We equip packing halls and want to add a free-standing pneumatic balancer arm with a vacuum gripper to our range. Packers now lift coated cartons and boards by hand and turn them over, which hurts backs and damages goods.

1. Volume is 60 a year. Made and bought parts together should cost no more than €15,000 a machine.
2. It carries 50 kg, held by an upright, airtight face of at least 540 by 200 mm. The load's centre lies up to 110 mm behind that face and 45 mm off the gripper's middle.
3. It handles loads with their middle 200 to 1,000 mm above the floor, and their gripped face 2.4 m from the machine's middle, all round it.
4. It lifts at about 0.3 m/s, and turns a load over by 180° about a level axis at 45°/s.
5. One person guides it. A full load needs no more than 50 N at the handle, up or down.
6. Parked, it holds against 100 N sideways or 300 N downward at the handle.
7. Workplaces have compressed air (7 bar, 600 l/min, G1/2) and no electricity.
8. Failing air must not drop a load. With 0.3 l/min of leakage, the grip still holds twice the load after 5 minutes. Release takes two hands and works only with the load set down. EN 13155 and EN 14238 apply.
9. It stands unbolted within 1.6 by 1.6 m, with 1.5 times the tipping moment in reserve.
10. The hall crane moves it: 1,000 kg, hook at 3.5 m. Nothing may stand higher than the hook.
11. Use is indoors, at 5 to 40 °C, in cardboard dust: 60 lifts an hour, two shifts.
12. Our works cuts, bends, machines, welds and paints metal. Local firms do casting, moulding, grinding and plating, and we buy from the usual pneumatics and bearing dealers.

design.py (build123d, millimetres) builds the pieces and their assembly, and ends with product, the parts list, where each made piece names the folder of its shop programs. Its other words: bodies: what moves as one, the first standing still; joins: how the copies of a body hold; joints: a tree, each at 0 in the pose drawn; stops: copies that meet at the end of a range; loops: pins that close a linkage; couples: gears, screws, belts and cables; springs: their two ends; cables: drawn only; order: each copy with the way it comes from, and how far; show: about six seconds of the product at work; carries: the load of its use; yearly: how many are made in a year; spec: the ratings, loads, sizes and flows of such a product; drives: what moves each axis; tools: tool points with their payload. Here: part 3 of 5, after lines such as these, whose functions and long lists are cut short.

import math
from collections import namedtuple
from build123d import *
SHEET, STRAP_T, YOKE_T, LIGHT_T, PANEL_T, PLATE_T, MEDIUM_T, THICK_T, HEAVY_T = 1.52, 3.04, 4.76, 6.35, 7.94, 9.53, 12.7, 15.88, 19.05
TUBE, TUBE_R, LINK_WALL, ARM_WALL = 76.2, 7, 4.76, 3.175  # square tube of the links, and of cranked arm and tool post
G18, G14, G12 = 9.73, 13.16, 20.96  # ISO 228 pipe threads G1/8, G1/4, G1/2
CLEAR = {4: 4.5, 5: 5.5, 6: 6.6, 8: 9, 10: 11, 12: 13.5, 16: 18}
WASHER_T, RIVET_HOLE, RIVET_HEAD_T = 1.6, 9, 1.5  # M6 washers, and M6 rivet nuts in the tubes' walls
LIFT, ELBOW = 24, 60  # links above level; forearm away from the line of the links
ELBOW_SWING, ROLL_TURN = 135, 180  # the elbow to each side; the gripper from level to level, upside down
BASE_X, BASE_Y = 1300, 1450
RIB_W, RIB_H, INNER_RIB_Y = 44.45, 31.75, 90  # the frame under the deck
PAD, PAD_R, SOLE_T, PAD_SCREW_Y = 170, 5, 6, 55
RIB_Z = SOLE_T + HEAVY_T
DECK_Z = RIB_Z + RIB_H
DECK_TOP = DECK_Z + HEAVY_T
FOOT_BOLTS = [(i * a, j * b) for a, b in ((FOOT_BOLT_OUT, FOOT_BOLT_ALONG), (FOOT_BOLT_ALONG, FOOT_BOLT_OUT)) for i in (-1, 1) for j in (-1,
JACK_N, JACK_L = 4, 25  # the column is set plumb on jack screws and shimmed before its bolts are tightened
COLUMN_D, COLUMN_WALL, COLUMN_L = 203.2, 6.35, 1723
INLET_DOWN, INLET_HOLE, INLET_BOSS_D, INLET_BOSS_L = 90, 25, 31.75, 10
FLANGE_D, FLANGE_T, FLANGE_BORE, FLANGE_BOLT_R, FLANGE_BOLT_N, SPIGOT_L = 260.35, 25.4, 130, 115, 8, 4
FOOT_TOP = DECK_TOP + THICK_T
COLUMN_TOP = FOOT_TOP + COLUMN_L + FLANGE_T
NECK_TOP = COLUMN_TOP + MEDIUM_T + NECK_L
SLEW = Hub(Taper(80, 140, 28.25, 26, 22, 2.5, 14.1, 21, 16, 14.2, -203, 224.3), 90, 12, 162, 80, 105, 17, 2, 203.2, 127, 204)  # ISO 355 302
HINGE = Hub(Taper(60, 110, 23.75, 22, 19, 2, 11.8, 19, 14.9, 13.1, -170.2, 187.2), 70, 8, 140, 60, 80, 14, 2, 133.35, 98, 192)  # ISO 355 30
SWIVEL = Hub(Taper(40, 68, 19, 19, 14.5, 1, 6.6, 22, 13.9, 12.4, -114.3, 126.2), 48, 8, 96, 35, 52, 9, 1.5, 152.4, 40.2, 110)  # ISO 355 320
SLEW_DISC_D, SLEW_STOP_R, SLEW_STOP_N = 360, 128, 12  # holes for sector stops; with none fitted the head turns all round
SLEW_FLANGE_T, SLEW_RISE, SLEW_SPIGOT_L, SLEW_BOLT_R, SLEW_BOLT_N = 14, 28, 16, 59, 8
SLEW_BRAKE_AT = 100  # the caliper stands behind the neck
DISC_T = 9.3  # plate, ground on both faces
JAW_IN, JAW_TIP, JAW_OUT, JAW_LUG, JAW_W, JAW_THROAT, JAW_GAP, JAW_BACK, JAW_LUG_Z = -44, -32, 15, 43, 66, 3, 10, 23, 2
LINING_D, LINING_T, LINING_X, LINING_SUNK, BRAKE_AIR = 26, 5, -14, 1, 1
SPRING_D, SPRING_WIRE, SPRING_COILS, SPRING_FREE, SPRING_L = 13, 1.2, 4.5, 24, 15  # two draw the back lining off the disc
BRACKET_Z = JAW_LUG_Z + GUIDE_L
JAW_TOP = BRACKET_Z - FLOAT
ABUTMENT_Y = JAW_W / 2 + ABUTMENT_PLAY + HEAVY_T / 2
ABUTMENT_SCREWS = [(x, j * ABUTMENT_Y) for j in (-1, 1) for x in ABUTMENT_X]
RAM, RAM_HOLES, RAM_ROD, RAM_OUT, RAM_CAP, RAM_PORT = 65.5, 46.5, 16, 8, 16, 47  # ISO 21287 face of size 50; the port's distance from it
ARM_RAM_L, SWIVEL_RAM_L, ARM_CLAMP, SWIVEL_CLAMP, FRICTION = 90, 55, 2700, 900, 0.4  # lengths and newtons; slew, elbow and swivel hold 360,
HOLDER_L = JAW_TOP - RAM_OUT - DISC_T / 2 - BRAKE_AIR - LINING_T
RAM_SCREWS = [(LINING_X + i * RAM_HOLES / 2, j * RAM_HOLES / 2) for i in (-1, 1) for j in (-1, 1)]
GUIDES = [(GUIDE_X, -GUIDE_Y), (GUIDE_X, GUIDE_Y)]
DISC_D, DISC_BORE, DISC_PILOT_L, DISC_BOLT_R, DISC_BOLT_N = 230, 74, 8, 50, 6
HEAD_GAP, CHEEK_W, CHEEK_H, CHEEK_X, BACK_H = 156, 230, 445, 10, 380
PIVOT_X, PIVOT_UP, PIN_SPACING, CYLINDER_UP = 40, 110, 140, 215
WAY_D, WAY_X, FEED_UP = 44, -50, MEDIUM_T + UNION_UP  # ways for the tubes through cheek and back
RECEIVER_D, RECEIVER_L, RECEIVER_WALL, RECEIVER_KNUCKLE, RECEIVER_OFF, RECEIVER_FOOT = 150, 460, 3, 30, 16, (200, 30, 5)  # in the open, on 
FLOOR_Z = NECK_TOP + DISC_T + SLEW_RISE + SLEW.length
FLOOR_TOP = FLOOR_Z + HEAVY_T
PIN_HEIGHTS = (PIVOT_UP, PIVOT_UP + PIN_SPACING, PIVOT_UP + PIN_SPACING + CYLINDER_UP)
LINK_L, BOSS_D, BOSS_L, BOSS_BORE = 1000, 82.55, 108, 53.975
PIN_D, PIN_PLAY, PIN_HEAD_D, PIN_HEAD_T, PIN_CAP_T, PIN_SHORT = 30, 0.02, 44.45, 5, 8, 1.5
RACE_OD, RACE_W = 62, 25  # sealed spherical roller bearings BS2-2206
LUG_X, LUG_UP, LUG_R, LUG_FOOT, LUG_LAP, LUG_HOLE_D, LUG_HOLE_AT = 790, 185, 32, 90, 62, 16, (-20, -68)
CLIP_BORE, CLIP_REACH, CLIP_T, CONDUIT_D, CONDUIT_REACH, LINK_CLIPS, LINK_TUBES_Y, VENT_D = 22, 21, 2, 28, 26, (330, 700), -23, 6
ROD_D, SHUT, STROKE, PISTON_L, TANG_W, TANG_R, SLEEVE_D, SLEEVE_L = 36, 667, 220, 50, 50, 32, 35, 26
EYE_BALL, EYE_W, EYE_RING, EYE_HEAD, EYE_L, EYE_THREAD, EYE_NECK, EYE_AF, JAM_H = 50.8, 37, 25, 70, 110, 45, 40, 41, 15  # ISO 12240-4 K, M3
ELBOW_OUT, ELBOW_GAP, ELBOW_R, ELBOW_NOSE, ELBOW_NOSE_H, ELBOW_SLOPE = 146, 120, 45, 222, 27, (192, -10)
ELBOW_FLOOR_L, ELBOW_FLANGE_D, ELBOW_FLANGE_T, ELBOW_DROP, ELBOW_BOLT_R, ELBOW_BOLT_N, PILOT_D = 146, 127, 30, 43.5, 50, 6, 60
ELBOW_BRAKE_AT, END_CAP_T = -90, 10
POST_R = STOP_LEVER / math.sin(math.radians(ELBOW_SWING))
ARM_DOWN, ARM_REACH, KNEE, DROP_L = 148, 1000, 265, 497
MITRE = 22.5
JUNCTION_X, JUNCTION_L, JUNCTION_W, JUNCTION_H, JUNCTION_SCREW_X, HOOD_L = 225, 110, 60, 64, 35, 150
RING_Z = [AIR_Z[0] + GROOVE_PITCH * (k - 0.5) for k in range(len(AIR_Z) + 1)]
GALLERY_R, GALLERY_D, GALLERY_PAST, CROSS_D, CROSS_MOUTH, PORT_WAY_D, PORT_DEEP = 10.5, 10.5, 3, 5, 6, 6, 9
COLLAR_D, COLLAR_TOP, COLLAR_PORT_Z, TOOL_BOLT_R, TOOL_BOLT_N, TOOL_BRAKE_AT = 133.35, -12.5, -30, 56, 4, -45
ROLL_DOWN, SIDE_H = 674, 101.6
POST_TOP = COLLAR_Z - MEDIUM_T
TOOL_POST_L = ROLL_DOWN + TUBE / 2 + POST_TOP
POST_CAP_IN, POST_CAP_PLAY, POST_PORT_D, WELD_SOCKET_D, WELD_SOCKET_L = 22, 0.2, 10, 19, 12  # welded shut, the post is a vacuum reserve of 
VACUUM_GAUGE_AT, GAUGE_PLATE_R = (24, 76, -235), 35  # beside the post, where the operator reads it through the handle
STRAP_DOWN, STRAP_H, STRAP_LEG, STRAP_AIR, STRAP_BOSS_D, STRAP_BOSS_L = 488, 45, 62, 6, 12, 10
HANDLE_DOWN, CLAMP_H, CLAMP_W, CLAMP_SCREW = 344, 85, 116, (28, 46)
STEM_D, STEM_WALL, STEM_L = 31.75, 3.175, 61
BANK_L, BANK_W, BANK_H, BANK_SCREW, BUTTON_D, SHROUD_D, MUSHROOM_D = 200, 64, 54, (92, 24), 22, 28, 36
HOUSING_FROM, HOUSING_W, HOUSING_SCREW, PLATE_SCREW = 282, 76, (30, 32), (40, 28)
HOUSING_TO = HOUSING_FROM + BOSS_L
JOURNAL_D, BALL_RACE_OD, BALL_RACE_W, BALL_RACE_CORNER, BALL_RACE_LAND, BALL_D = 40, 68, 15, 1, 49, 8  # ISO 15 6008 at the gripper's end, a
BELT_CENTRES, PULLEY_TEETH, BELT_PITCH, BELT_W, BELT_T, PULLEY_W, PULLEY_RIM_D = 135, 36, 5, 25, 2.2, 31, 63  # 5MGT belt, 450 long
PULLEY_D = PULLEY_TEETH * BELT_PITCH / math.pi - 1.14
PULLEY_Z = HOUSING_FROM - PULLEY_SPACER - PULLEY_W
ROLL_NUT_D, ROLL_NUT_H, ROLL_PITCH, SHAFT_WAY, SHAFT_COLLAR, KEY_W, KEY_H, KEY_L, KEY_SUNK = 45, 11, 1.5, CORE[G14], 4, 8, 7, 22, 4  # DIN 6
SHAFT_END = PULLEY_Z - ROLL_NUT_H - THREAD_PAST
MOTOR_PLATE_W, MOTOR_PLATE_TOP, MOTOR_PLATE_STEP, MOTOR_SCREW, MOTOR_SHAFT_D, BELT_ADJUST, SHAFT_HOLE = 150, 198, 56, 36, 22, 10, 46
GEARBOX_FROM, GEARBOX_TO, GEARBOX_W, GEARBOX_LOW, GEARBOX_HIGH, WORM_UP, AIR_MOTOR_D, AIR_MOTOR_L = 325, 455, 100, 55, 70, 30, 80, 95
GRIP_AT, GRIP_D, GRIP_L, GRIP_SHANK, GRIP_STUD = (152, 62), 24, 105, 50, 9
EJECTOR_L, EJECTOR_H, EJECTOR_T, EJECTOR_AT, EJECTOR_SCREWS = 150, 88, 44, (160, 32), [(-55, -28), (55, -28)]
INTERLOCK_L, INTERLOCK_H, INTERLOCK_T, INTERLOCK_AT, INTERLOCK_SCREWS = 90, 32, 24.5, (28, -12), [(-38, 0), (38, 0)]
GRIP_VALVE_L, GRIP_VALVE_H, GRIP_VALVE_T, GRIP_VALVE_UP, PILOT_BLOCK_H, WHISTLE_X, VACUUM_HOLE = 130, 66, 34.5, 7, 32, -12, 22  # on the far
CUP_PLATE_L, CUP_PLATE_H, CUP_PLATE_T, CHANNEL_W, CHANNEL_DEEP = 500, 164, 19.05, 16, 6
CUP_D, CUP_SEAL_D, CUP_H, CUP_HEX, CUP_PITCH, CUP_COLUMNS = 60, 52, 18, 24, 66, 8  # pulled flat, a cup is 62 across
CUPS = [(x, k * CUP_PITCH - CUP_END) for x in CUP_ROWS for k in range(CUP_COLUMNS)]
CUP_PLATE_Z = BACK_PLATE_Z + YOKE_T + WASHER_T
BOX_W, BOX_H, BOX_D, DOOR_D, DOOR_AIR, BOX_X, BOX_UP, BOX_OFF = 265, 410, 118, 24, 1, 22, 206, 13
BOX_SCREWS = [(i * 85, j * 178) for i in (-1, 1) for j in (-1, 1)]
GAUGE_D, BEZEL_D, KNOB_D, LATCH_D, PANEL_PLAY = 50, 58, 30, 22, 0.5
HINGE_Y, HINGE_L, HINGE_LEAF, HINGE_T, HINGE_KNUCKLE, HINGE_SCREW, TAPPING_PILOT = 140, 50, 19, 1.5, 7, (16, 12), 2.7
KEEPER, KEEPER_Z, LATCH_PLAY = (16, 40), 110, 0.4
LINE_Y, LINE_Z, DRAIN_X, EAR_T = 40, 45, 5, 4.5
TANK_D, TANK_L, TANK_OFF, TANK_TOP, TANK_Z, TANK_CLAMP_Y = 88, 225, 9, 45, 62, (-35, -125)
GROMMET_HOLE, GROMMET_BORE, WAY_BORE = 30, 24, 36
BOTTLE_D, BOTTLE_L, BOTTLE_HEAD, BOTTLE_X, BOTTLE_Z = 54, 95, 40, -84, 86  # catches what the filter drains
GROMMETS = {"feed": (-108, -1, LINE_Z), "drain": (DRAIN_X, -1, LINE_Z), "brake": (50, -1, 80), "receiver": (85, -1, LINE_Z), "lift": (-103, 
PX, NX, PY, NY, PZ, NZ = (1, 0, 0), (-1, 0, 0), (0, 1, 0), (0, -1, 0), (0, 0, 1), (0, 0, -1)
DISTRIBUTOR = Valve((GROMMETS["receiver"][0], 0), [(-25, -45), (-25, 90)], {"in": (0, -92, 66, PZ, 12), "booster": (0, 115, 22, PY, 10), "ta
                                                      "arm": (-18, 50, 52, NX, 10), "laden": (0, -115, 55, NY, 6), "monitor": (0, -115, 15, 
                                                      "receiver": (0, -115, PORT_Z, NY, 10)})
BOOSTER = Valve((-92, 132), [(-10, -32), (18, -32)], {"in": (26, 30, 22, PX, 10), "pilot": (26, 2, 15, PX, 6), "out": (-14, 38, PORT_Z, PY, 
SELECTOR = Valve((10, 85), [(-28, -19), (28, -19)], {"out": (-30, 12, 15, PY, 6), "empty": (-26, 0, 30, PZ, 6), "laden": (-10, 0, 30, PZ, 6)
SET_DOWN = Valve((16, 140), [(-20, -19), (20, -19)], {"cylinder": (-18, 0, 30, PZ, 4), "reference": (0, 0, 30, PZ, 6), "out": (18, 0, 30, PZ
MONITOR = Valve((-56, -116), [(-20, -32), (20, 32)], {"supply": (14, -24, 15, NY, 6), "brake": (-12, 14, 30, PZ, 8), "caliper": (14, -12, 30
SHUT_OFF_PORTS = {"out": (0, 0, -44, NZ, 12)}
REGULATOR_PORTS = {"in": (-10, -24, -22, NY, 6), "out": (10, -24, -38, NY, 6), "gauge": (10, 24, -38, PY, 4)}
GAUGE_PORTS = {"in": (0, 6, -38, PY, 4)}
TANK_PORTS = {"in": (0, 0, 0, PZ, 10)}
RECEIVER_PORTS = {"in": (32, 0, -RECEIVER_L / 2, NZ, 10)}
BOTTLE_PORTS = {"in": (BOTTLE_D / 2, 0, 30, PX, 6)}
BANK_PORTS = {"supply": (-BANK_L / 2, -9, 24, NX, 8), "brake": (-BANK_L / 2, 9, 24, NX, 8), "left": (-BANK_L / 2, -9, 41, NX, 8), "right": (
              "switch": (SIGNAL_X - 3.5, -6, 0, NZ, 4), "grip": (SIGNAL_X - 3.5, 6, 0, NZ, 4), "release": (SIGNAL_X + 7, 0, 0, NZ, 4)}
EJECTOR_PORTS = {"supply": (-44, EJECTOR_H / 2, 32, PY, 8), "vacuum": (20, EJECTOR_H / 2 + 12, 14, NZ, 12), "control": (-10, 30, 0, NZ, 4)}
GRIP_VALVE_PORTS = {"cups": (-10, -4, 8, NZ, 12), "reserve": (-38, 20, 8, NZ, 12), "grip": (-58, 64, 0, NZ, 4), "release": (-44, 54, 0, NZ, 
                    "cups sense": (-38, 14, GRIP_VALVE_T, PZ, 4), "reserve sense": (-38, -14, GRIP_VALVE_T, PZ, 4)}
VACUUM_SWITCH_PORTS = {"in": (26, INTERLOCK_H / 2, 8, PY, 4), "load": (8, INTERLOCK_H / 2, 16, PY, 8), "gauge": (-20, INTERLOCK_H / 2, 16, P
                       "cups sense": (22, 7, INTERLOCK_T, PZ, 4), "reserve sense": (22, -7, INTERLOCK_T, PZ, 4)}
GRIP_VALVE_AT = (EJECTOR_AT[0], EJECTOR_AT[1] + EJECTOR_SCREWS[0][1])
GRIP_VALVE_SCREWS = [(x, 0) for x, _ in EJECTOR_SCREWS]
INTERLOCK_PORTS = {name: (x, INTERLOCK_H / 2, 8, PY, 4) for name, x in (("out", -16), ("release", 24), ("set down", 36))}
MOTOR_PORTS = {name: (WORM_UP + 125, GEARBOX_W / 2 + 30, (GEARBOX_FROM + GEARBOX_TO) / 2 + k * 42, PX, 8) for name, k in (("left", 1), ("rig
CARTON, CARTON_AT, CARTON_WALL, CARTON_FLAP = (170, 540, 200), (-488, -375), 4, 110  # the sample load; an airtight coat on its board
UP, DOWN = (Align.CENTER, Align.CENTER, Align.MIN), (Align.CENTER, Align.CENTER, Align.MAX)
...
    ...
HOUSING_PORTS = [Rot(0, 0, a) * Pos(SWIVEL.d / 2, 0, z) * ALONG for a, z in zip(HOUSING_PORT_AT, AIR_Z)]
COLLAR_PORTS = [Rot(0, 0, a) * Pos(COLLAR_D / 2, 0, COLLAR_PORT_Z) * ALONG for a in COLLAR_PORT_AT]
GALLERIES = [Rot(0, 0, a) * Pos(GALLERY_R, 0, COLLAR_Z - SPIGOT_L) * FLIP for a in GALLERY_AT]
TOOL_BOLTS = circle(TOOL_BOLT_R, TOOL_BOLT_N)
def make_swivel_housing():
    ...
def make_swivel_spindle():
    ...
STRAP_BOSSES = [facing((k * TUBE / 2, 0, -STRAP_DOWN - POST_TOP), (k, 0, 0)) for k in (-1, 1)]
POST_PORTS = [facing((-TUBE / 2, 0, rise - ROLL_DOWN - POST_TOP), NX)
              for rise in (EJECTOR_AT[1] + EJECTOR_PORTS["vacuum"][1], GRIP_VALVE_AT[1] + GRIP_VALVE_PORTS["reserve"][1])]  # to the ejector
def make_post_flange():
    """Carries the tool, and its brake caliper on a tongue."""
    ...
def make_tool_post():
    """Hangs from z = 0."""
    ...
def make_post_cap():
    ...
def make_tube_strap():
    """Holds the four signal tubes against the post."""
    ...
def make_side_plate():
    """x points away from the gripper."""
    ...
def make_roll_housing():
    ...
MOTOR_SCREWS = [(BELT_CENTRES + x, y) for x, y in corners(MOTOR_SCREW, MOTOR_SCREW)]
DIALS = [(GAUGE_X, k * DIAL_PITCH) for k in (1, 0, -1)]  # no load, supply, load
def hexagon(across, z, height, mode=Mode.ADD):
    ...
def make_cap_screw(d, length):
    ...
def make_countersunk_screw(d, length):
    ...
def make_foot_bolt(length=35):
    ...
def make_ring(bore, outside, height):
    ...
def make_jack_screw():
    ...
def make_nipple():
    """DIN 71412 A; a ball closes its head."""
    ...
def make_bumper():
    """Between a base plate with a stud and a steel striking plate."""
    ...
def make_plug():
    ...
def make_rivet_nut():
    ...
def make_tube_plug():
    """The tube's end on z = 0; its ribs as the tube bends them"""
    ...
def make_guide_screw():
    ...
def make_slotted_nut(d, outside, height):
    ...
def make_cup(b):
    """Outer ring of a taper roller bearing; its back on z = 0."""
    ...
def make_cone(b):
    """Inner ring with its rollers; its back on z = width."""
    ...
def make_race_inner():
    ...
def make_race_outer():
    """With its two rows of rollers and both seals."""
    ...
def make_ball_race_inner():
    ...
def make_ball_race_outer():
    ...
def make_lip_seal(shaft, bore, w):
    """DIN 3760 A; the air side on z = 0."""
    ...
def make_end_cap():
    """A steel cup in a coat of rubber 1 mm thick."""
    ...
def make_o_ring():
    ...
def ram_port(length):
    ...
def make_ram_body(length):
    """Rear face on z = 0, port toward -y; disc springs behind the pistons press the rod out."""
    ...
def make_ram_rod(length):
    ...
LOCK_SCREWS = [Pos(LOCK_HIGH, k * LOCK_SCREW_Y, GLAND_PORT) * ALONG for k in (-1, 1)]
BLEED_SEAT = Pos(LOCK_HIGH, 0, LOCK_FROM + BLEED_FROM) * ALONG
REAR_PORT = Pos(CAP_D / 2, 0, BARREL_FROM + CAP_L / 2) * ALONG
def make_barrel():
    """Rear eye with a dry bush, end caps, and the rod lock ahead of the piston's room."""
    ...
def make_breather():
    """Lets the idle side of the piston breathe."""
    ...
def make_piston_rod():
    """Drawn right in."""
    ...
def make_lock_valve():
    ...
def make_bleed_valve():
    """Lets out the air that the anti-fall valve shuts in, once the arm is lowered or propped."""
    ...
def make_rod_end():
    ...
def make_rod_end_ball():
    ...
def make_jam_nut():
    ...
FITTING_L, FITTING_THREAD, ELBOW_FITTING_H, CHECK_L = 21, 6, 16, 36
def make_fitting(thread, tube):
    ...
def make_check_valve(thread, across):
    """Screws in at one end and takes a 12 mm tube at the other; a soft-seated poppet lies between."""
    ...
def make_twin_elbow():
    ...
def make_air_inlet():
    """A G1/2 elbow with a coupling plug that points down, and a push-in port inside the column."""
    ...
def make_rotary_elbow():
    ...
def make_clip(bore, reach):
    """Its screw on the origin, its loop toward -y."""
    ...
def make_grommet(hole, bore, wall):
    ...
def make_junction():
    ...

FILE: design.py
def make_distributor():
    with BuildPart() as unit:
        Box(36, 230, 66, align=UP)
        chamfer(unit.edges().filter_by(Axis.Y).group_by(Axis.Z)[-1], 1.5)
        ears(DISTRIBUTOR.ears)
        sockets(DISTRIBUTOR.ports)
    return unit.part


def make_booster():
    with BuildPart() as unit:
        with Locations((0, 7)):
            Box(52, 62, 50, align=UP)
        revolve(Pos(0, 2, 0) * stepped(50, [(50, 58), (34, 66)], edge=2), Axis((0, 2, 0), PZ))
        ears(BOOSTER.ears)
        sockets(BOOSTER.ports)
    return unit.part


def make_selector():
    with BuildPart() as unit:
        Box(72, 24, 30, align=UP)
        ears(SELECTOR.ears)
        sockets(SELECTOR.ports)
    return unit.part


def make_set_down_valve():
    with BuildPart() as unit:
        Box(56, 24, 30, align=UP)
        ears(SET_DOWN.ears)
        sockets(SET_DOWN.ports)
    return unit.part


def make_monitor():
    with BuildPart() as unit:
        Box(56, 48, 30, align=UP)
        with Locations((14, 12, 30)):  # whistle
            Cylinder(6, 24, align=UP)
        ears(MONITOR.ears)
        sockets(MONITOR.ports)
    return unit.part


def make_bottle():
    """The wall's outside on z = 0; the bowl unscrews from the head."""
    with BuildPart() as bottle:
        revolve(stepped(-9, [(LATCH_D, 0), (BOTTLE_D, BOTTLE_HEAD), (BOTTLE_D - 3, BOTTLE_L)], edge=1.5), Axis.Z)
        fillet(bottle.faces().sort_by(Axis.Z)[-1].edges(), 2)
        sockets(BOTTLE_PORTS)
    return bottle.part


RECEIVER_SCREWS = [facing((x, RECEIVER_FOOT[2] - RECEIVER_D / 2 - RECEIVER_OFF, z), PY) for x, z in BOX_SCREWS]


def make_receiver():
    """Upright about its middle, its two feet toward -y; safety valve on top, drain cock below."""
    length, width, t = RECEIVER_FOOT
    with BuildPart() as receiver:
        with Locations(*{(0, -RECEIVER_D / 2 - RECEIVER_OFF, z) for _, z in BOX_SCREWS}):
            Box(length, t, width, align=(Align.CENTER, Align.MIN, Align.CENTER))
            Box(RECEIVER_D / 2, 2 * RECEIVER_OFF, t, align=(Align.CENTER, Align.MIN, Align.CENTER))
        for wall, mode in ((0, Mode.ADD), (RECEIVER_WALL, CUT)):
            with BuildSketch(Plane.XZ):
                RectangleRounded(RECEIVER_D - 2 * wall, RECEIVER_L - 4 * wall, RECEIVER_KNUCKLE)
                split(bisect_by=Plane.YZ)
            revolve(axis=Axis.Z, mode=mode)
        drilled(RECEIVER_SCREWS, CLEAR[8], t)
        hexagon(17, RECEIVER_L / 2, 10)
        revolve(stepped(RECEIVER_L / 2 + 10, [(15, RECEIVER_L / 2 + 34), (9, RECEIVER_L / 2 + 42)]), Axis.Z)
        hexagon(17, -RECEIVER_L / 2, -12)
        with Locations((0, 0, -RECEIVER_L / 2 - 12)):
            Box(6, 28, 12, align=DOWN)
        sockets(RECEIVER_PORTS)
    return receiver.part


SHUT_OFF_INLET = facing((0, -20, -BOX_W / 2 - GROMMETS["feed"][0]), NY)


def make_shut_off():
    """The wall's outside on z = 0."""
    with BuildPart() as valve:
        with Locations((0, 0, -SHEET)):
            Box(40, 40, 44 - SHEET, align=DOWN)
        revolve(stepped(-SHEET, [(LATCH_D, 9), (10, 30)]), Axis.Z)
        drilled([SHUT_OFF_INLET], G12, PORT_DEEP)
        sockets(SHUT_OFF_PORTS)
    return valve.part


def make_valve_lever():
    with BuildPart() as lever:
        revolve(stepped(12, [(24, 34)], [(10.1, 30), (0, 34)], edge=1.5), Axis.Z)
        with BuildSketch(Plane.YZ):
            Polygon((8, 18), (40, 24), (66, 40), (64, 48), (36, 34), (8, 32), align=None)
        extrude(amount=7, both=True)
    return lever.part


def make_regulator():
    """The door's face on z = 0."""
    with BuildPart() as regulator:
        with Locations((0, 0, -SHEET)):
            Box(48, 48, 48, align=DOWN)
        fillet(regulator.edges().filter_by(Axis.Z), 4)
        revolve(stepped(-SHEET, [(KNOB_D, 9), (KNOB_D - 6, 13), (KNOB_D - 1, 40)], edge=1.2), Axis.Z)
        with Locations((0, 0, 40)), PolarLocations(KNOB_D / 2, 12):
            Cylinder(1.8, 22, align=DOWN, mode=CUT)
        sockets(REGULATOR_PORTS)
    return regulator.part


ARBOR_D, DIAL_FROM, POINTER_AT = 2, -45, 70


def make_gauge_case():
    with BuildPart() as case:
        revolve(stepped(-44, [(12, -28), (GAUGE_D, 0), (BEZEL_D, 7)], [(0, 1), (GAUGE_D - 3, 7)], edge=1.2), Axis.Z)
        Cylinder(ARBOR_D / 2, 3.2, align=UP)
        sockets(GAUGE_PORTS)
    return case.part


def make_gauge_dial():
    with BuildPart() as dial:
        with BuildSketch(Plane.XY.offset(1)):
            Circle(GAUGE_D / 2 - 3)
            Circle(ARBOR_D, mode=CUT)
            with PolarLocations(GAUGE_D * 0.36, 11, DIAL_FROM, 270, endpoint=True):
                Rectangle(4, 0.8, mode=CUT)
        extrude(amount=1)
    return dial.part


def make_gauge_pointer():
    with BuildPart() as pointer:
        with BuildSketch(Plane.XY.offset(2)):
            Circle(2.5)
            Polygon((-6, -1.2), (17, -0.3), (17, 0.3), (-6, 1.2), align=None, rotation=POINTER_AT)
            Circle(ARBOR_D / 2, mode=CUT)
        extrude(amount=1.2)
    return pointer.part


TONGUE_Z = KEEPER_Z - LATCH_PLAY - BOX_D - DOOR_AIR - DOOR_D


def make_latch_body():
    with BuildPart() as body:
        revolve(stepped(TONGUE_Z + 0.2, [(LATCH_D + 6, -SHEET), (LATCH_D, 7)], [(10.1, 0), (16, 7)], edge=0.5), Axis.Z)
    return body.part


def make_latch_tongue():
    with BuildPart() as tongue:
        revolve(stepped(TONGUE_Z, [(10, 0.1), (14, 1.5)], edge=0), Axis.Z)
        with Locations((0, 0, 1.5)):
            Box(7, 7, 5, align=UP)
        with BuildSketch(Plane.XY.offset(TONGUE_Z)):
            SlotCenterPoint((10, 0), (20, 0), 18)
        extrude(amount=-3)
    return tongue.part


def make_hinge_leaf(knuckles):
    """Pin along y, the wall on z = 0, the leaf toward +x."""
    with BuildPart() as leaf:
        with Locations((HINGE_KNUCKLE / 2 + 0.3, 0)):
            Box(HINGE_LEAF - HINGE_KNUCKLE / 2, HINGE_L, HINGE_T, align=(Align.MIN, Align.CENTER, Align.MIN))
        for y in knuckles:
            with Locations(Pos(0, y, HINGE_KNUCKLE / 2) * SIDE):
                Cylinder(HINGE_KNUCKLE / 2, HINGE_L / 3 - 0.2)
            with Locations((0, y)):
                Box(HINGE_KNUCKLE, HINGE_L / 3 - 0.2, HINGE_T, align=(Align.MIN, Align.CENTER, Align.MIN))
        with Locations(Pos(0, 0, HINGE_KNUCKLE / 2) * SIDE):
            if len(knuckles) > 1:
                Cylinder(1.75, HINGE_L)
            else:
                Cylinder(1.8, HINGE_L, mode=CUT)
        drilled(on(HINGE_T, [(HINGE_SCREW[1], k * HINGE_SCREW[0]) for k in (-1, 1)]), 3.8, HINGE_T)
    return leaf.part


def make_tank():
    """Hangs from z = 0; drain cock below."""
    with BuildPart() as tank:
        for wall, mode in ((0, Mode.ADD), (2, CUT)):
            with BuildSketch(Plane.XZ):
                with Locations((0, -TANK_L / 2)):
                    RectangleRounded(TANK_D - 2 * wall, TANK_L - 2 * wall, 32 - wall)
                split(bisect_by=Plane.YZ)
            revolve(axis=Axis.Z, mode=mode)
        hexagon(17, 1 - TANK_L, -12)
        sockets(TANK_PORTS)
    return tank.part


def make_tank_clamp():
    """Its boss toward -x."""
    with BuildPart() as clamp:
        Cylinder(TANK_D / 2 + 1.5, 18)
        with Locations(BACKWARD):
            Cylinder(7, TANK_D / 2 + TANK_OFF, align=UP)
        Cylinder(TANK_D / 2, 18, mode=CUT)
        drilled([BACKWARD * Pos(0, 0, TANK_D / 2 + TANK_OFF)], 6, TANK_OFF - 1)
    return clamp.part


def make_bank():
    with BuildPart() as bank:
        Box(BANK_L, BANK_W, BANK_H, align=UP)
        drilled(on(BANK_H, corners(*BANK_SCREW)), CLEAR[4], BANK_H)
        sockets(BANK_PORTS)
    return bank.part


def make_button():
    with BuildPart() as button:
        revolve(stepped(0, [(BUTTON_D, 9), (BUTTON_D - 4, 14)], edge=1), Axis.Z)
    return button.part


def make_shrouded_button():
    with BuildPart() as button:
        revolve(stepped(0, [(SHROUD_D, 20)], [(0, 12), (BUTTON_D, 20)], edge=0.8), Axis.Z)
    return button.part


def make_stop_button():
    with BuildPart() as button:
        revolve(stepped(0, [(MUSHROOM_D, 5), (BUTTON_D, 18), (MUSHROOM_D, 30)], edge=0), Axis.Z)
        fillet(button.faces().sort_by(Axis.Z)[-1].edges(), 7)
    return button.part


def make_switch():
    with BuildPart() as switch:
        revolve(stepped(0, [(BUTTON_D, 9)], edge=1), Axis.Z)
        Box(BUTTON_D - 3, 6, 22, align=UP)
    return switch.part


def make_ejector():
    with BuildPart() as ejector:
        Box(EJECTOR_L, EJECTOR_H, EJECTOR_T, align=UP)
        fillet(ejector.edges().filter_by(Axis.Z), 4)
        drilled(on(EJECTOR_T, EJECTOR_SCREWS), CLEAR[5], EJECTOR_T)
        sockets({name: port for name, port in EJECTOR_PORTS.items() if name != "vacuum"})
    return ejector.part


def make_interlock():
    with BuildPart() as unit:
        Box(INTERLOCK_L, INTERLOCK_H, INTERLOCK_T, align=UP)
        fillet(unit.edges().filter_by(Axis.Z), 3)
        drilled(on(INTERLOCK_T, INTERLOCK_SCREWS), CLEAR[5], INTERLOCK_T)
        sockets(INTERLOCK_PORTS)
    return unit.part


def make_grip_valve():
    """Its two large ports look through the side plate, those of its pilot block over it."""
    with BuildPart() as valve:
        with Locations((0, GRIP_VALVE_UP)):
            Box(GRIP_VALVE_L, GRIP_VALVE_H, GRIP_VALVE_T, align=UP)
        with Locations((0, GRIP_VALVE_UP + (GRIP_VALVE_H + PILOT_BLOCK_H) / 2)):
            Box(GRIP_VALVE_L, PILOT_BLOCK_H, GRIP_VALVE_T / 2, align=UP)
        drilled(on(GRIP_VALVE_T, GRIP_VALVE_SCREWS), CLEAR[5], GRIP_VALVE_T)
        sockets(GRIP_VALVE_PORTS)
    return valve.part


WHISTLE_SEAT = Pos(WHISTLE_X, 0, INTERLOCK_T)


def make_vacuum_switch():
    with BuildPart() as unit:
        Box(INTERLOCK_L, INTERLOCK_H, INTERLOCK_T, align=UP)
        fillet(unit.edges().filter_by(Axis.Z), 3)
        drilled(on(INTERLOCK_T, INTERLOCK_SCREWS), CLEAR[5], INTERLOCK_T)
        drilled([WHISTLE_SEAT], G18, PORT_DEEP)
        sockets(VACUUM_SWITCH_PORTS)
    return unit.part


def make_whistle():
    with BuildPart() as whistle:
        revolve(stepped(-FITTING_THREAD, [(G18, 0), (12, 32)], edge=0.6), Axis.Z)
        hexagon(14, 0, 6)
        with Locations((6, 0, 14)):
            Box(8, 12, 5, mode=CUT)
    return whistle.part


def make_vacuum_filter():
    x, y, z, *_ = EJECTOR_PORTS["vacuum"]
    with BuildPart() as unit:
        with Locations((x + 8, y, z + 12)):
            Box(76, 24, 24)
        fillet(unit.edges().filter_by(Axis.X), 7)
        sockets({"vacuum": EJECTOR_PORTS["vacuum"]})
    return unit.part


def make_silencer():
    with BuildPart() as silencer:
        with Locations(Pos(-68, 22, EJECTOR_T + 11) * Rot(0, 0, -22) * ALONG):
            Cylinder(11, 84, align=UP)
        fillet(silencer.edges().filter_by(GeomType.CIRCLE), 3)
        with Locations((-62, 19.5, EJECTOR_T)):
            Cylinder(8, 11, align=UP)
    return silencer.part


MOTOR_FACE, GEARBOX_MID = HOUSING_FROM, (GEARBOX_FROM + GEARBOX_TO) / 2


def make_gearbox():
    """The output axis on z."""
    with BuildPart() as case:
        with BuildSketch(Plane.XY.offset(MOTOR_FACE)):
            RectangleRounded(2 * MOTOR_SCREW + 20, 2 * MOTOR_SCREW + 20, 10)
        extrude(amount=14)
        revolve(stepped(MOTOR_FACE + 14, [(70, GEARBOX_FROM), (84, GEARBOX_TO + 10)], edge=2), Axis.Z)
        with BuildSketch(Plane.XZ):
            with Locations(((GEARBOX_HIGH - GEARBOX_LOW) / 2, GEARBOX_MID)):
                RectangleRounded(GEARBOX_HIGH + GEARBOX_LOW, GEARBOX_TO - GEARBOX_FROM, 28)
        extrude(amount=GEARBOX_W / 2, both=True)
        with Locations(Pos(WORM_UP, -GEARBOX_W / 2, GEARBOX_MID) * SIDE):  # cover of the worm's bearing
            Cylinder(26, 5, align=UP)
        drilled([Pos(0, 0, MOTOR_FACE) * FLIP], MOTOR_SHAFT_D + 6.1, 60)
        drilled([Pos(x - BELT_CENTRES, y, MOTOR_FACE) * FLIP for x, y in MOTOR_SCREWS], 6, 14)
    return case.part


def make_gearbox_cap():
    with BuildPart() as cap:
        revolve(stepped(GEARBOX_TO + 10, [(58, GEARBOX_TO + 42)], edge=6), Axis.Z)
    return cap.part


def make_air_motor():
    """On the gearbox's far side, with a throttle on each port."""
    with BuildPart() as motor:
        revolve(Pos(WORM_UP, 0, GEARBOX_MID) * SIDE * stepped(-GEARBOX_W / 2 - AIR_MOTOR_L, [(AIR_MOTOR_D - 14, -GEARBOX_W / 2 - AIR_MOTOR_L + 14), (AIR_MOTOR_D, -GEARBOX_W / 2)], edge=3), Axis((WORM_UP, 0, GEARBOX_MID), NY))
        with Locations((WORM_UP + AIR_MOTOR_D / 2, MOTOR_PORTS["left"][1], GEARBOX_MID)):
            Box(24, 40, 120)
        for x, y, z, *_ in MOTOR_PORTS.values():
            with Locations(Pos(x, y, z) * ALONG):
                Cylinder(16, x - WORM_UP - AIR_MOTOR_D / 2, align=DOWN)
        sockets(MOTOR_PORTS)
    return motor.part


def make_motor_shaft():
    """With its key, and tapped for the pulley's end screw."""
    with BuildPart() as shaft:
        revolve(stepped(PULLEY_Z + 0.5, [(MOTOR_SHAFT_D, PULLEY_Z + PULLEY_W), (MOTOR_SHAFT_D + 6, MOTOR_FACE + 59)], edge=0.5), Axis.Z)
        with Locations((MOTOR_SHAFT_D / 2, 0, PULLEY_Z + PULLEY_W / 2)):
            Box(2 * (KEY_H - KEY_SUNK), KEY_W, KEY_L)
        drilled([Pos(0, 0, PULLEY_Z + 0.5) * FLIP], 6, 16)
    return shaft.part


def make_pulley(bore, flanged):
    rim = (PULLEY_W - BELT_W) / 2 - 1 if flanged else 0
    with BuildPart() as pulley:
        with BuildSketch(Plane.XY.offset(rim)):
            Circle(PULLEY_D / 2)
            with PolarLocations(PULLEY_D / 2 - 0.6, PULLEY_TEETH):
                Circle(1.55, mode=CUT)
        extrude(amount=PULLEY_W - 2 * rim)
        if flanged:
            with Locations((0, 0, 0), (0, 0, PULLEY_W - rim)):
                Cylinder(PULLEY_RIM_D / 2, rim, align=UP)
        revolve(stepped(0, [(bore + 0.02, PULLEY_W)], edge=0), Axis.Z, mode=CUT)
        Box(bore / 2 + KEY_H - KEY_SUNK + 0.3, KEY_W + 0.04, PULLEY_W, align=(Align.MIN, Align.CENTER, Align.MIN), mode=CUT)
    return pulley.part


def make_key():
    with BuildPart() as key:
        with BuildSketch(Plane.YZ):
            SlotOverall(KEY_L, KEY_W, rotation=90)
        extrude(amount=KEY_H)
    return key.part


def make_belt():
    with BuildPart() as belt:
        with BuildSketch():
            with Locations((BELT_CENTRES / 2, 0)):
                SlotCenterToCenter(BELT_CENTRES, PULLEY_D + 2 * BELT_T)
                SlotCenterToCenter(BELT_CENTRES, PULLEY_D, mode=CUT)
        extrude(amount=BELT_W / 2, both=True)
    return belt.part


def make_guide_grip():
    with BuildPart() as grip:
        revolve(stepped(-GRIP_STUD, [(8, 0), (16, GRIP_SHANK), (GRIP_D, GRIP_SHANK + GRIP_L)], edge=1.5), Axis.Z)
    return grip.part


CUP_POST, CUP_NECK, CUP_WALL, CUP_HOLLOW, CUP_THREAD, CUP_WAY = 11, 7.5, 3.5, 3, 9.5, 6


def make_cup_stem():
    """Open right through: one cup that isn't covered lets in ten times what the ejector draws."""
    with BuildPart() as stem:
        revolve(stepped(-CUP_HEX - CUP_NECK, [(CUP_POST, -1), (G14, CUP_THREAD)], edge=0.6), Axis.Z)
        hexagon(17, 0, -CUP_HEX)
        drilled([Pos(0, 0, CUP_THREAD)], CUP_WAY, CUP_THREAD + CUP_HEX + CUP_NECK)
    return stem.part

def make_suction_cup():
    bore, neck, lip = CUP_POST / 2, CUP_POST / 2 + CUP_WALL, -CUP_HEX - CUP_H
    roof = lip + CUP_HOLLOW
    with BuildPart() as cup:
        revolve(spun((bore, -CUP_HEX), (neck, -CUP_HEX), (neck, -CUP_HEX - 0.8 * CUP_NECK), (CUP_SEAL_D / 2, roof + 0.7 * CUP_WALL), (CUP_D / 2, lip + 1), (CUP_D / 2, lip), (CUP_SEAL_D / 2, roof), (bore, roof)), Axis.Z)
    return cup.part


def make_carton():
    """Open only along the top of the near end; at the far end three flaps stand up and one lies on the deck."""
    width, length, height = CARTON
    with BuildPart() as carton:
        Box(width, length, height, align=UP)
        with Locations((0, -CARTON_WALL, CARTON_WALL)):
            Box(width - 2 * CARTON_WALL, length, height - 2 * CARTON_WALL, align=UP, mode=CUT)
        with Locations((0, CARTON_WALL - length / 2, 0)):
            Box(width, 2 * CARTON_WALL, height * 0.8, align=UP)
        with Locations(*[(k * (width - CARTON_WALL) / 2, length / 2 - CARTON_FLAP / 2, height) for k in (-1, 1)]):
            Box(CARTON_WALL, CARTON_FLAP, CARTON_FLAP, align=UP)
        with Locations((0, (length - CARTON_WALL) / 2, height)):
            Box(width, CARTON_WALL, CARTON_FLAP * 0.6, align=UP)
        with Locations((width / 2, length / 2, 0)):
            Box(CARTON_FLAP * 0.6, 2 * CARTON_FLAP, CARTON_WALL, align=(Align.MIN, Align.MAX, Align.MIN))
    return carton.part


WORLD = Pos(0, 0, 0)
SLEW_HUB = Pos(0, 0, NECK_TOP + DISC_T + SLEW_RISE)
HEAD = Pos(0, 0, FLOOR_TOP)
LOWER, UPPER = (HEAD * Pos(PIVOT_X, 0, z) * Rot(0, -LIFT, 0) for z in PIN_HEIGHTS[:2])
TIP = Pos((LOWER * Pos(LINK_L, 0, 0)).position)
REACHED = cylinder_line(LIFT)
BARREL = HEAD * Pos(PIVOT_X, 0, PIN_HEIGHTS[2]) * Rot(0, -math.degrees(math.atan2(REACHED.Z, REACHED.X)), 0) * Rot(0, 90, 180)
ROD_EYE = BARREL * Pos(0, 0, REACHED.length)
ELBOW_AXIS = TIP * Pos(ELBOW_OUT, 0, -ELBOW_R)
ELBOW_HUB = ELBOW_AXIS * Pos(0, 0, -ELBOW_DROP) * FLIP
ARM = ELBOW_AXIS * Rot(0, 0, ELBOW) * Pos(0, 0, -ELBOW_DROP - ARM_DOWN)
SLANT = ARM * Pos(ARM_REACH - KNEE, 0, 0) * Rot(0, 2 * MITRE, 0)
DROP = ARM * Pos(ARM_REACH, 0, -KNEE) * ALONG
JUNCTION = SLANT * Pos(JUNCTION_X, 0, TUBE / 2 + RIVET_HEAD_T)
SWIVEL_HUB = ARM * Pos(ARM_REACH, 0, -KNEE - DROP_L - MEDIUM_T - SWIVEL.length)
TOOL = Pos(SWIVEL_HUB.position)
WRIST = TOOL * Pos(0, 0, -ROLL_DOWN)
ROLL = WRIST * BACKWARD
MOTOR = ROLL * Pos(BELT_CENTRES, 0, 0)
EJECTOR, INTERLOCK = (WRIST * Pos(-out, -TUBE / 2 - LIGHT_T, rise) * SIDE for out, rise in (EJECTOR_AT, INTERLOCK_AT))
GRIP_VALVE, VACUUM_SWITCH = (WRIST * Pos(-out, TUBE / 2 + LIGHT_T, rise) * Rot(0, 0, 180) * SIDE for out, rise in (GRIP_VALVE_AT, INTERLOCK_AT))
VACUUM_GAUGE = TOOL * Pos(*VACUUM_GAUGE_AT) * Rot(0, 0, 90) * SIDE
CLAMP = TOOL * Pos(TUBE / 2, 0, -HANDLE_DOWN) * ALONG
YOKE = CLAMP * Pos(0, 0, MEDIUM_T + STEM_L)
BANK = YOKE * Pos(0, 0, YOKE_T)
BOX = HEAD * Pos(BOX_X, -HEAD_WIDE / 2 - BOX_OFF, BOX_UP) * SIDE
PANEL = BOX * Pos(0, 0, SHEET + PANEL_T)
FRONT = BOX * Pos(0, 0, BOX_D + DOOR_AIR + DOOR_D)
SHUT_OFF = BOX * Pos(-BOX_W / 2, LINE_Y, LINE_Z) * BACKWARD
HINGES = [BOX * Pos(-BOX_W / 2, y, BOX_D + DOOR_AIR / 2) * BACKWARD for y in (-HINGE_Y, HINGE_Y)]
TANK = BOX * Pos(BOX_W / 2 + TANK_OFF + TANK_D / 2, TANK_TOP, TANK_Z) * Rot(-90, 0, 0)
BOTTLE = BOX * Pos(BOTTLE_X, -BOX_H / 2, BOTTLE_Z) * SIDE
RECEIVER = HEAD * Pos(BOX_X, HEAD_WIDE / 2 + RECEIVER_OFF + RECEIVER_D / 2, BOX_UP)
INLET = Pos(0, 0, FOOT_TOP) * INLET_ON_TUBE * Pos(0, 0, INLET_BOSS_L)
UNION = HEAD * Pos(0, 0, MEDIUM_T)
POST = TOOL * Pos(0, 0, POST_TOP)
NON_RETURN, RESERVE_FITTING = (POST * p * Pos(0, 0, WELD_SOCKET_L) for p in POST_PORTS)
HUBS = ((SLEW_HUB, SLEW), (ELBOW_HUB, HINGE), (SWIVEL_HUB, SWIVEL))
BRAKES = [Rot(0, 0, SLEW_BRAKE_AT) * Pos(SLEW_DISC_D / 2, 0, NECK_TOP + DISC_T / 2),
          ELBOW_AXIS * Rot(0, 0, ELBOW + ELBOW_BRAKE_AT) * Pos(DISC_D / 2, 0, -ELBOW_FLANGE_T - DISC_T / 2) * FLIP,
          TOOL * Rot(0, 0, TOOL_BRAKE_AT) * Pos(DISC_D / 2, 0, -DISC_T / 2) * FLIP]
RAM_LENGTHS, CLAMPS, BRACKET_TS = (ARM_RAM_L, ARM_RAM_L, SWIVEL_RAM_L), (ARM_CLAMP, ARM_CLAMP, SWIVEL_CLAMP), (HEAVY_T, HEAVY_T, MEDIUM_T)
RAMS = [b * Pos(LINING_X, 0, JAW_TOP + length) * FLIP * Rot(0, 0, 180) for b, length in zip(BRAKES, RAM_LENGTHS)]
DISCS = [ELBOW_HUB * Pos(0, 0, ELBOW_DISC_Z), SWIVEL_HUB * FLIP]
PADS = [Pos(i * (BASE_X - PAD) / 2, j * (BASE_Y - PAD) / 2, RIB_Z) * Rot(0, 0, 90 - 90 * i) * FLIP for i, j in corners(1, 1)]
INWARD = Rot(-90, 0, 0)  # z turned to +y
HEAD_PINS = [HEAD * Pos(PIVOT_X, 0, z) * INWARD for z in PIN_HEIGHTS]
ELBOW_PINS = [TIP * Pos(0, 0, z) * INWARD for z in (0, PIN_SPACING)]
ROD_PIN = UPPER * Pos(LUG_X, 0, LUG_UP) * INWARD
PINS = [(p, HEAD_GRIP) for p in HEAD_PINS] + [(p, ELBOW_GRIP) for p in ELBOW_PINS] + [(ROD_PIN, LUG_GRIP)]
SEATS = [p * Pos(0, 0, -BOSS_L / 2) for p in HEAD_PINS[:2] + ELBOW_PINS] + [ROLL * Pos(0, 0, HOUSING_FROM)]  # pairs of bearings
RIVET_NUTS = [frame * p for frame, places in ((LOWER, LINK_NUTS), (ARM, ARM_NUTS), (DROP, DROP_NUTS), (SLANT, KNEE_NUTS)) for p in places]
CLIPS = [p * Pos(0, 0, RIVET_HEAD_T) for p in RIVET_NUTS[:6]]
GAUGES = [p * Rot(0, 0, 90 * (k == 1)) for k, p in enumerate(on(0, DIALS))]
SPRINGS = [b * p for b in BRAKES for p in on(BRACKET_Z - SPRING_L, GUIDES)]
STOP_POST = ELBOW_AXIS * Pos(0, POST_R, 0) * Rot(0, 0, 180 - ELBOW_SWING)
NIPPLES = [SLEW_HUB * SLEW_NIPPLE, ELBOW_HUB * ELBOW_NIPPLE]
FITTINGS = [r * ram_port(length) for r, length in zip(RAMS, RAM_LENGTHS)] + [SWIVEL_HUB * p for p in HOUSING_PORTS[1:]] + [TOOL * COLLAR_PORTS[2]]
SUPPLY_FITTING, SIGNAL_FITTING = SWIVEL_HUB * HOUSING_PORTS[0], TOOL * COLLAR_PORTS[3]
TWINS = [TOOL * p for p in COLLAR_PORTS[:2]]
SHAFT_FITTING = ROLL * Pos(0, 0, SHAFT_END) * FLIP
CUP_PLACES = [ROLL * p * FLIP for p in on(CUP_PLATE_Z + CUP_PLATE_T, CUPS)]


def lay(shape, places, frame=WORLD):
    return [frame * place * shape for place in places]


def up(*heights):
    return [Pos(0, 0, z) for z in heights]


def either_side(middle, gap, length):
    """Two spacers on a pin, outside a gap."""
    return [middle * Pos(0, 0, -gap / 2 - length), middle * Pos(0, 0, gap / 2)]


def cheeks(frame, gap, t):
    return [frame * Pos(0, y, 0) * SIDE for y in (-gap / 2, gap / 2 + t)]


def taper_places(frame, hub):
    near, far = cup_seats(hub)
    return [frame * Pos(0, 0, near) * FLIP, frame * Pos(0, 0, far)]


def hub_nut(frame, hub):
    return frame * Pos(0, 0, nut_seat(hub)) * make_slotted_nut(hub.thread, hub.nut_d, hub.nut_h)


def hub_seal(frame, hub):
    return frame * make_lip_seal(hub.land, hub.bearing.od, hub.seal_w)


if __name__ == "__main__":
    races = [seat * Pos(0, 0, z) for seat in SEATS[:4] for z in (0, BOSS_L - RACE_W)] + SEATS[4:]
    assembly = Compound(children=[
        Pos(0, 0, DECK_Z) * make_deck(),  # Deck-1
        *lay(make_side_rib(), [Pos(k * (BASE_X - RIB_W) / 2, 0, RIB_Z) for k in (-1, 1)]),  # Side rib
        *lay(make_cross_rib(), [Pos(0, k * y, RIB_Z) for y in (INNER_RIB_Y, (BASE_Y - RIB_W) / 2) for k in (-1, 1)]),  # Cross rib
        *lay(make_corner_pad(), PADS),  # Corner pad
        *lay(make_countersunk_screw(10, 40), [pad * p for pad in PADS for p in on(HEAVY_T, PAD_SCREWS)]),  # Pad screw
        *lay(make_sole(), [pad * Pos(0, 0, HEAVY_T) for pad in PADS]),  # Sole
        Pos(0, 0, DECK_TOP) * make_foot_plate(),  # Foot plate-1
        Pos(0, 0, FOOT_TOP) * make_column_tube(),  # Column tube-1
        *lay(make_gusset(), [p * Pos(0, PLATE_T / 2, FOOT_TOP) * SIDE for p in circle(COLUMN_D / 2, 4, 45)]),  # Gusset
        Pos(0, 0, COLUMN_TOP - FLANGE_T) * make_column_flange(),  # Column flange-1
        *lay(make_ring(17, 30, 3), on(FOOT_TOP, FOOT_BOLTS)),  # Foot washer
        *lay(make_foot_bolt(), on(FOOT_TOP + 3, FOOT_BOLTS)),  # Foot bolt
        *lay(make_jack_screw(), on(DECK_TOP + JACK_L, JACKS)),  # Jack screw
        INLET * Pos(0, 0, -INLET_BOSS_L) * make_inlet_boss(),  # Inlet boss-1
        INLET * make_air_inlet(),  # Air inlet-1
        Pos(0, 0, COLUMN_TOP) * make_neck_flange(),  # Neck flange-1
        Pos(0, 0, COLUMN_TOP + MEDIUM_T) * make_neck(),  # Neck-1
        *lay(make_cap_screw(12, 35), on(COLUMN_TOP + MEDIUM_T, FLANGE_BOLTS)),  # Neck screw
        Pos(0, 0, NECK_TOP) * make_slew_disc(),  # Slew disc-1
        SLEW_HUB * make_slew_spindle(),  # Slew spindle-1
        *lay(make_cap_screw(10, 40), on(SLEW_FLANGE_T - SLEW_RISE, SLEW_BOLTS), SLEW_HUB),  # Slew spindle screw
        SLEW_HUB * make_slew_housing(),  # Slew housing-1
        BRAKES[0] * Pos(0, 0, BRACKET_Z) * make_slew_brake_bracket(),  # Slew brake bracket-1
        *lay(make_cup(SLEW.bearing), taper_places(*HUBS[0])),  # Slew bearing outer ring
        *lay(make_cone(SLEW.bearing), taper_places(*HUBS[0])),  # Slew bearing inner ring
        hub_seal(*HUBS[0]),  # Slew seal-1
        hub_nut(*HUBS[0]),  # Slew nut-1
        *lay(make_nipple(), NIPPLES),  # Grease nipple
        *lay(make_caliper_body(), BRAKES),  # Caliper body
        *lay(make_lining(), [b * Pos(LINING_X, 0, z) for z in (-JAW_GAP - LINING_SUNK, DISC_T / 2 + BRAKE_AIR) for b in BRAKES]),  # Brake lining
        *lay(make_pad_holder(), [b * Pos(LINING_X, 0, JAW_TOP - RAM_OUT - HOLDER_L) for b in BRAKES]),  # Pad holder
        *lay(make_ram_body(ARM_RAM_L), RAMS[:2]),  # Brake cylinder
        *lay(make_ram_rod(ARM_RAM_L), RAMS[:2]),  # Brake cylinder rod
        *lay(make_cap_screw(6, 100), [b * p for b in BRAKES[:2] for p in on(JAW_TOP + ARM_RAM_L, RAM_SCREWS)]),  # Brake cylinder screw
        RAMS[2] * make_ram_body(SWIVEL_RAM_L),  # Swivel brake cylinder-1
        RAMS[2] * make_ram_rod(SWIVEL_RAM_L),  # Swivel brake cylinder rod-1
        *lay(make_cap_screw(6, 65), on(JAW_TOP + SWIVEL_RAM_L, RAM_SCREWS), BRAKES[2]),  # Swivel brake cylinder screw
        *lay(make_guide_screw(), [b * p * FLIP for b in BRAKES for p in on(JAW_LUG_Z, GUIDES)]),  # Caliper guide screw
        *lay(make_caliper_spring(), SPRINGS),  # Caliper spring
        *lay(make_caliper_abutment(), [b * Pos(0, j * ABUTMENT_Y + HEAVY_T / 2) * SIDE for b in BRAKES for j in (-1, 1)]),  # Caliper abutment
        *lay(make_cap_screw(8, 30), [b * p for b, t in zip(BRAKES, BRACKET_TS) for p in on(BRACKET_Z + t, ABUTMENT_SCREWS)]),  # Abutment screw
        Pos(0, 0, FLOOR_Z) * make_head_floor(),  # Head floor-1
        *lay(make_head_cheek(), cheeks(HEAD, HEAD_GAP, THICK_T)),  # Head cheek
        HEAD * Pos(CHEEK_X - CHEEK_W / 2, 0, 0) * BACKWARD * make_head_back(),  # Head back-1
        *lay(make_cap_screw(12, 40), on(FLOOR_TOP, FLOOR_BOLTS)),  # Head screw
        HEAD * make_slew_cover(),  # Slew cover-1
        *lay(make_cap_screw(6, 20), COVER_SCREWS, UNION),  # Cover screw
        UNION * make_rotary_elbow(),  # Rotary elbow-1
        HEAD * Pos(CHEEK_X - CHEEK_W / 2 - PLATE_T, 0, FEED_UP) * BACKWARD * make_grommet(GROMMET_HOLE, GROMMET_BORE, PLATE_T),  # Feed grommet-1
        RECEIVER * make_receiver(),  # Air receiver-1
        *lay(make_cap_screw(8, 20), RECEIVER_SCREWS, RECEIVER),  # Receiver screw
        LOWER * make_lower_link(),  # Lower link-1
        UPPER * make_upper_link(),  # Upper link-1
        *lay(make_link_boss(), SEATS[:4]),  # Link boss
        *lay(make_rod_lug(), cheeks(UPPER * Pos(LUG_X, 0, LUG_UP), TUBE, PLATE_T)),  # Rod lug
        *lay(make_race_outer(), races),  # Roller bearing outer ring
        *lay(make_race_inner(), races),  # Roller bearing inner ring
        *lay(make_inner_spacer(), [seat * Pos(0, 0, RACE_W) for seat in SEATS[:4]]),  # Inner spacer
        *lay(make_head_spacer(), [p for pin in HEAD_PINS[:2] for p in either_side(pin, BOSS_L, HEAD_SPACER)]),  # Head spacer
        *lay(make_thin_spacer(), [p for pin in ELBOW_PINS for p in either_side(pin, BOSS_L, THIN_SPACER)]),  # Thin spacer
        *lay(make_cylinder_spacer(), either_side(HEAD_PINS[2], 2 * SLEEVE_L, CYLINDER_SPACER)),  # Cylinder spacer
        *lay(make_rod_spacer(), either_side(ROD_PIN, EYE_W, ROD_SPACER)),  # Rod spacer
        *lay(make_head_pin(), [p * Pos(0, 0, -HEAD_GRIP / 2) for p in HEAD_PINS]),  # Head pin
        *lay(make_elbow_pin(), [p * Pos(0, 0, -ELBOW_GRIP / 2) for p in ELBOW_PINS]),  # Elbow pin
        ROD_PIN * Pos(0, 0, -LUG_GRIP / 2) * make_rod_pin(),  # Rod pin-1
        *lay(make_pin_cap(), [p * Pos(0, 0, grip / 2) for p, grip in PINS]),  # Pin cap
        *lay(make_countersunk_screw(10, 25), [p * Pos(0, 0, grip / 2 + PIN_CAP_T) for p, grip in PINS]),  # Pin screw
        BARREL * make_barrel(),  # Lift cylinder-1
        BARREL * REAR_PORT * make_breather(),  # Breather-1
        *lay(make_ring(PIN_D, SLEEVE_D, SLEEVE_L), either_side(HEAD_PINS[2], 0, SLEEVE_L)),  # Eye sleeve
        ROD_EYE * Pos(0, 0, -SHUT) * make_piston_rod(),  # Lift cylinder rod-1
        ROD_EYE * make_rod_end(),  # Rod end-1
        ROD_EYE * make_rod_end_ball(),  # Rod end ball-1
        ROD_EYE * Pos(0, 0, -EYE_L - JAM_H) * make_jam_nut(),  # Jam nut-1
        BARREL * make_lock_valve(),  # Anti-fall valve-1
        *lay(make_cap_screw(8, 80), [p * Pos(0, 0, -9) for p in LOCK_SCREWS], BARREL),  # Anti-fall valve screw
        BARREL * BLEED_SEAT * make_bleed_valve(),  # Bleed valve-1
        *lay(make_elbow_cheek(), cheeks(TIP, ELBOW_GAP, MEDIUM_T)),  # Elbow cheek
        ELBOW_AXIS * make_elbow_floor(),  # Elbow floor-1
        ELBOW_HUB * make_elbow_spindle(),  # Elbow spindle-1
        *lay(make_cap_screw(10, 40), on(HEAVY_T, ELBOW_BOLTS), ELBOW_AXIS),  # Elbow spindle screw
        *lay(make_joint_disc(), DISCS),  # Joint disc
        *lay(make_countersunk_screw(8, 20), [disc * p for disc in DISCS for p in on(DISC_T, DISC_BOLTS)]),  # Disc screw
        STOP_POST * make_stop_post(),  # Stop post-1
        *lay(make_bumper(), BUMPER_SEATS, STOP_POST),  # Stop bumper
        ELBOW_AXIS * make_stop_plate(),  # Stop plate-1
        ELBOW_HUB * make_elbow_housing(),  # Elbow housing-1
        BRAKES[1] * Pos(0, 0, BRACKET_Z) * make_elbow_brake_bracket(),  # Elbow brake bracket-1
        *lay(make_cup(HINGE.bearing), taper_places(*HUBS[1])),  # Elbow bearing outer ring
        *lay(make_cone(HINGE.bearing), taper_places(*HUBS[1])),  # Elbow bearing inner ring
        hub_seal(*HUBS[1]),  # Elbow seal-1
        hub_nut(*HUBS[1]),  # Elbow nut-1
        ELBOW_HUB * Pos(0, 0, HINGE.length) * FLIP * make_end_cap(),  # End cap-1
        ARM * make_forearm_tube(),  # Forearm tube-1
        SLANT * make_knee_tube(),  # Knee tube-1
        DROP * make_drop_tube(),  # Drop tube-1
        SWIVEL_HUB * Pos(0, 0, SWIVEL.length) * make_drop_flange(),  # Drop flange-1
        *lay(make_rivet_nut(), RIVET_NUTS),  # Rivet nut
        JUNCTION * make_junction(),  # Tube junction-1
        JUNCTION * Pos(0, 0, JUNCTION_H + SHEET) * FLIP * make_knee_hood(),  # Knee hood-1
        *lay(make_cap_screw(6, 80), on(JUNCTION_H + SHEET, JUNCTION_SCREWS), JUNCTION),  # Hood screw
        *lay(make_clip(CONDUIT_D + 0.4, CONDUIT_REACH), CLIPS[:2]),  # Conduit clip
        *lay(make_clip(CLIP_BORE, CLIP_REACH), CLIPS[2:]),  # Tube clip
        *lay(make_cap_screw(6, 16), [clip * Pos(0, 0, CLIP_T) for clip in CLIPS]),  # Clip screw
        SWIVEL_HUB * make_swivel_housing(),  # Swivel housing-1
        *lay(make_cap_screw(10, 30), on(SWIVEL.length + MEDIUM_T, SWIVEL_BOLTS), SWIVEL_HUB),  # Swivel screw
        *lay(make_o_ring(), up(*RING_Z), SWIVEL_HUB),  # O-ring
        *lay(make_cup(SWIVEL.bearing), taper_places(*HUBS[2])),  # Swivel bearing outer ring
        *lay(make_cone(SWIVEL.bearing), taper_places(*HUBS[2])),  # Swivel bearing inner ring
        hub_seal(*HUBS[2]),  # Swivel seal-1
        hub_nut(*HUBS[2]),  # Swivel nut-1
        TOOL * make_swivel_spindle(),  # Swivel spindle-1
        *lay(make_plug(), GALLERIES, TOOL),  # Gallery plug
        *lay(make_fitting(G18, 8), FITTINGS),  # Push-in fitting
        SUPPLY_FITTING * make_fitting(G18, 10),  # Supply fitting-1
        SIGNAL_FITTING * make_fitting(G18, 4),  # Signal fitting-1
        *lay(make_twin_elbow(), TWINS),  # Twin elbow fitting
        POST * make_post_flange(),  # Post flange-1
        *lay(make_cap_screw(10, 30), [p * FLIP for p in TOOL_BOLTS], POST),  # Tool screw
        POST * make_tool_post(),  # Tool post-1
        POST * Pos(0, 0, -TOOL_POST_L) * FLIP * make_tube_plug(),  # Post plug-1
        *lay(make_post_cap(), up(-POST_CAP_IN - YOKE_T, POST_CAP_IN - TOOL_POST_L), POST),  # Post cap
        *lay(make_ring(G14, WELD_SOCKET_D, WELD_SOCKET_L), POST_PORTS, POST),  # Weld socket
        NON_RETURN * make_check_valve(G14, 19),  # Vacuum non-return valve-1
        RESERVE_FITTING * make_fitting(G14, 12),  # Reserve fitting-1
        *lay(make_ring(6, STRAP_BOSS_D, STRAP_BOSS_L), STRAP_BOSSES, POST),  # Strap boss
        TOOL * Pos(0, -TUBE / 2 - STRAP_AIR - SHEET, -STRAP_DOWN) * INWARD * make_tube_strap(),  # Tube strap-1
        *lay(make_cap_screw(6, 10), [p * Pos(0, 0, STRAP_BOSS_L + SHEET) for p in STRAP_BOSSES], POST),  # Strap screw
        *lay(make_side_plate(), cheeks(WRIST, TUBE, LIGHT_T)),  # Side plate
        SEATS[4] * make_roll_housing(),  # Roll housing-1
        ROLL * Pos(0, 0, HOUSING_TO - BALL_RACE_W) * make_ball_race_outer(),  # Ball bearing outer ring-1
        ROLL * Pos(0, 0, HOUSING_TO - BALL_RACE_W) * make_ball_race_inner(),  # Ball bearing inner ring-1
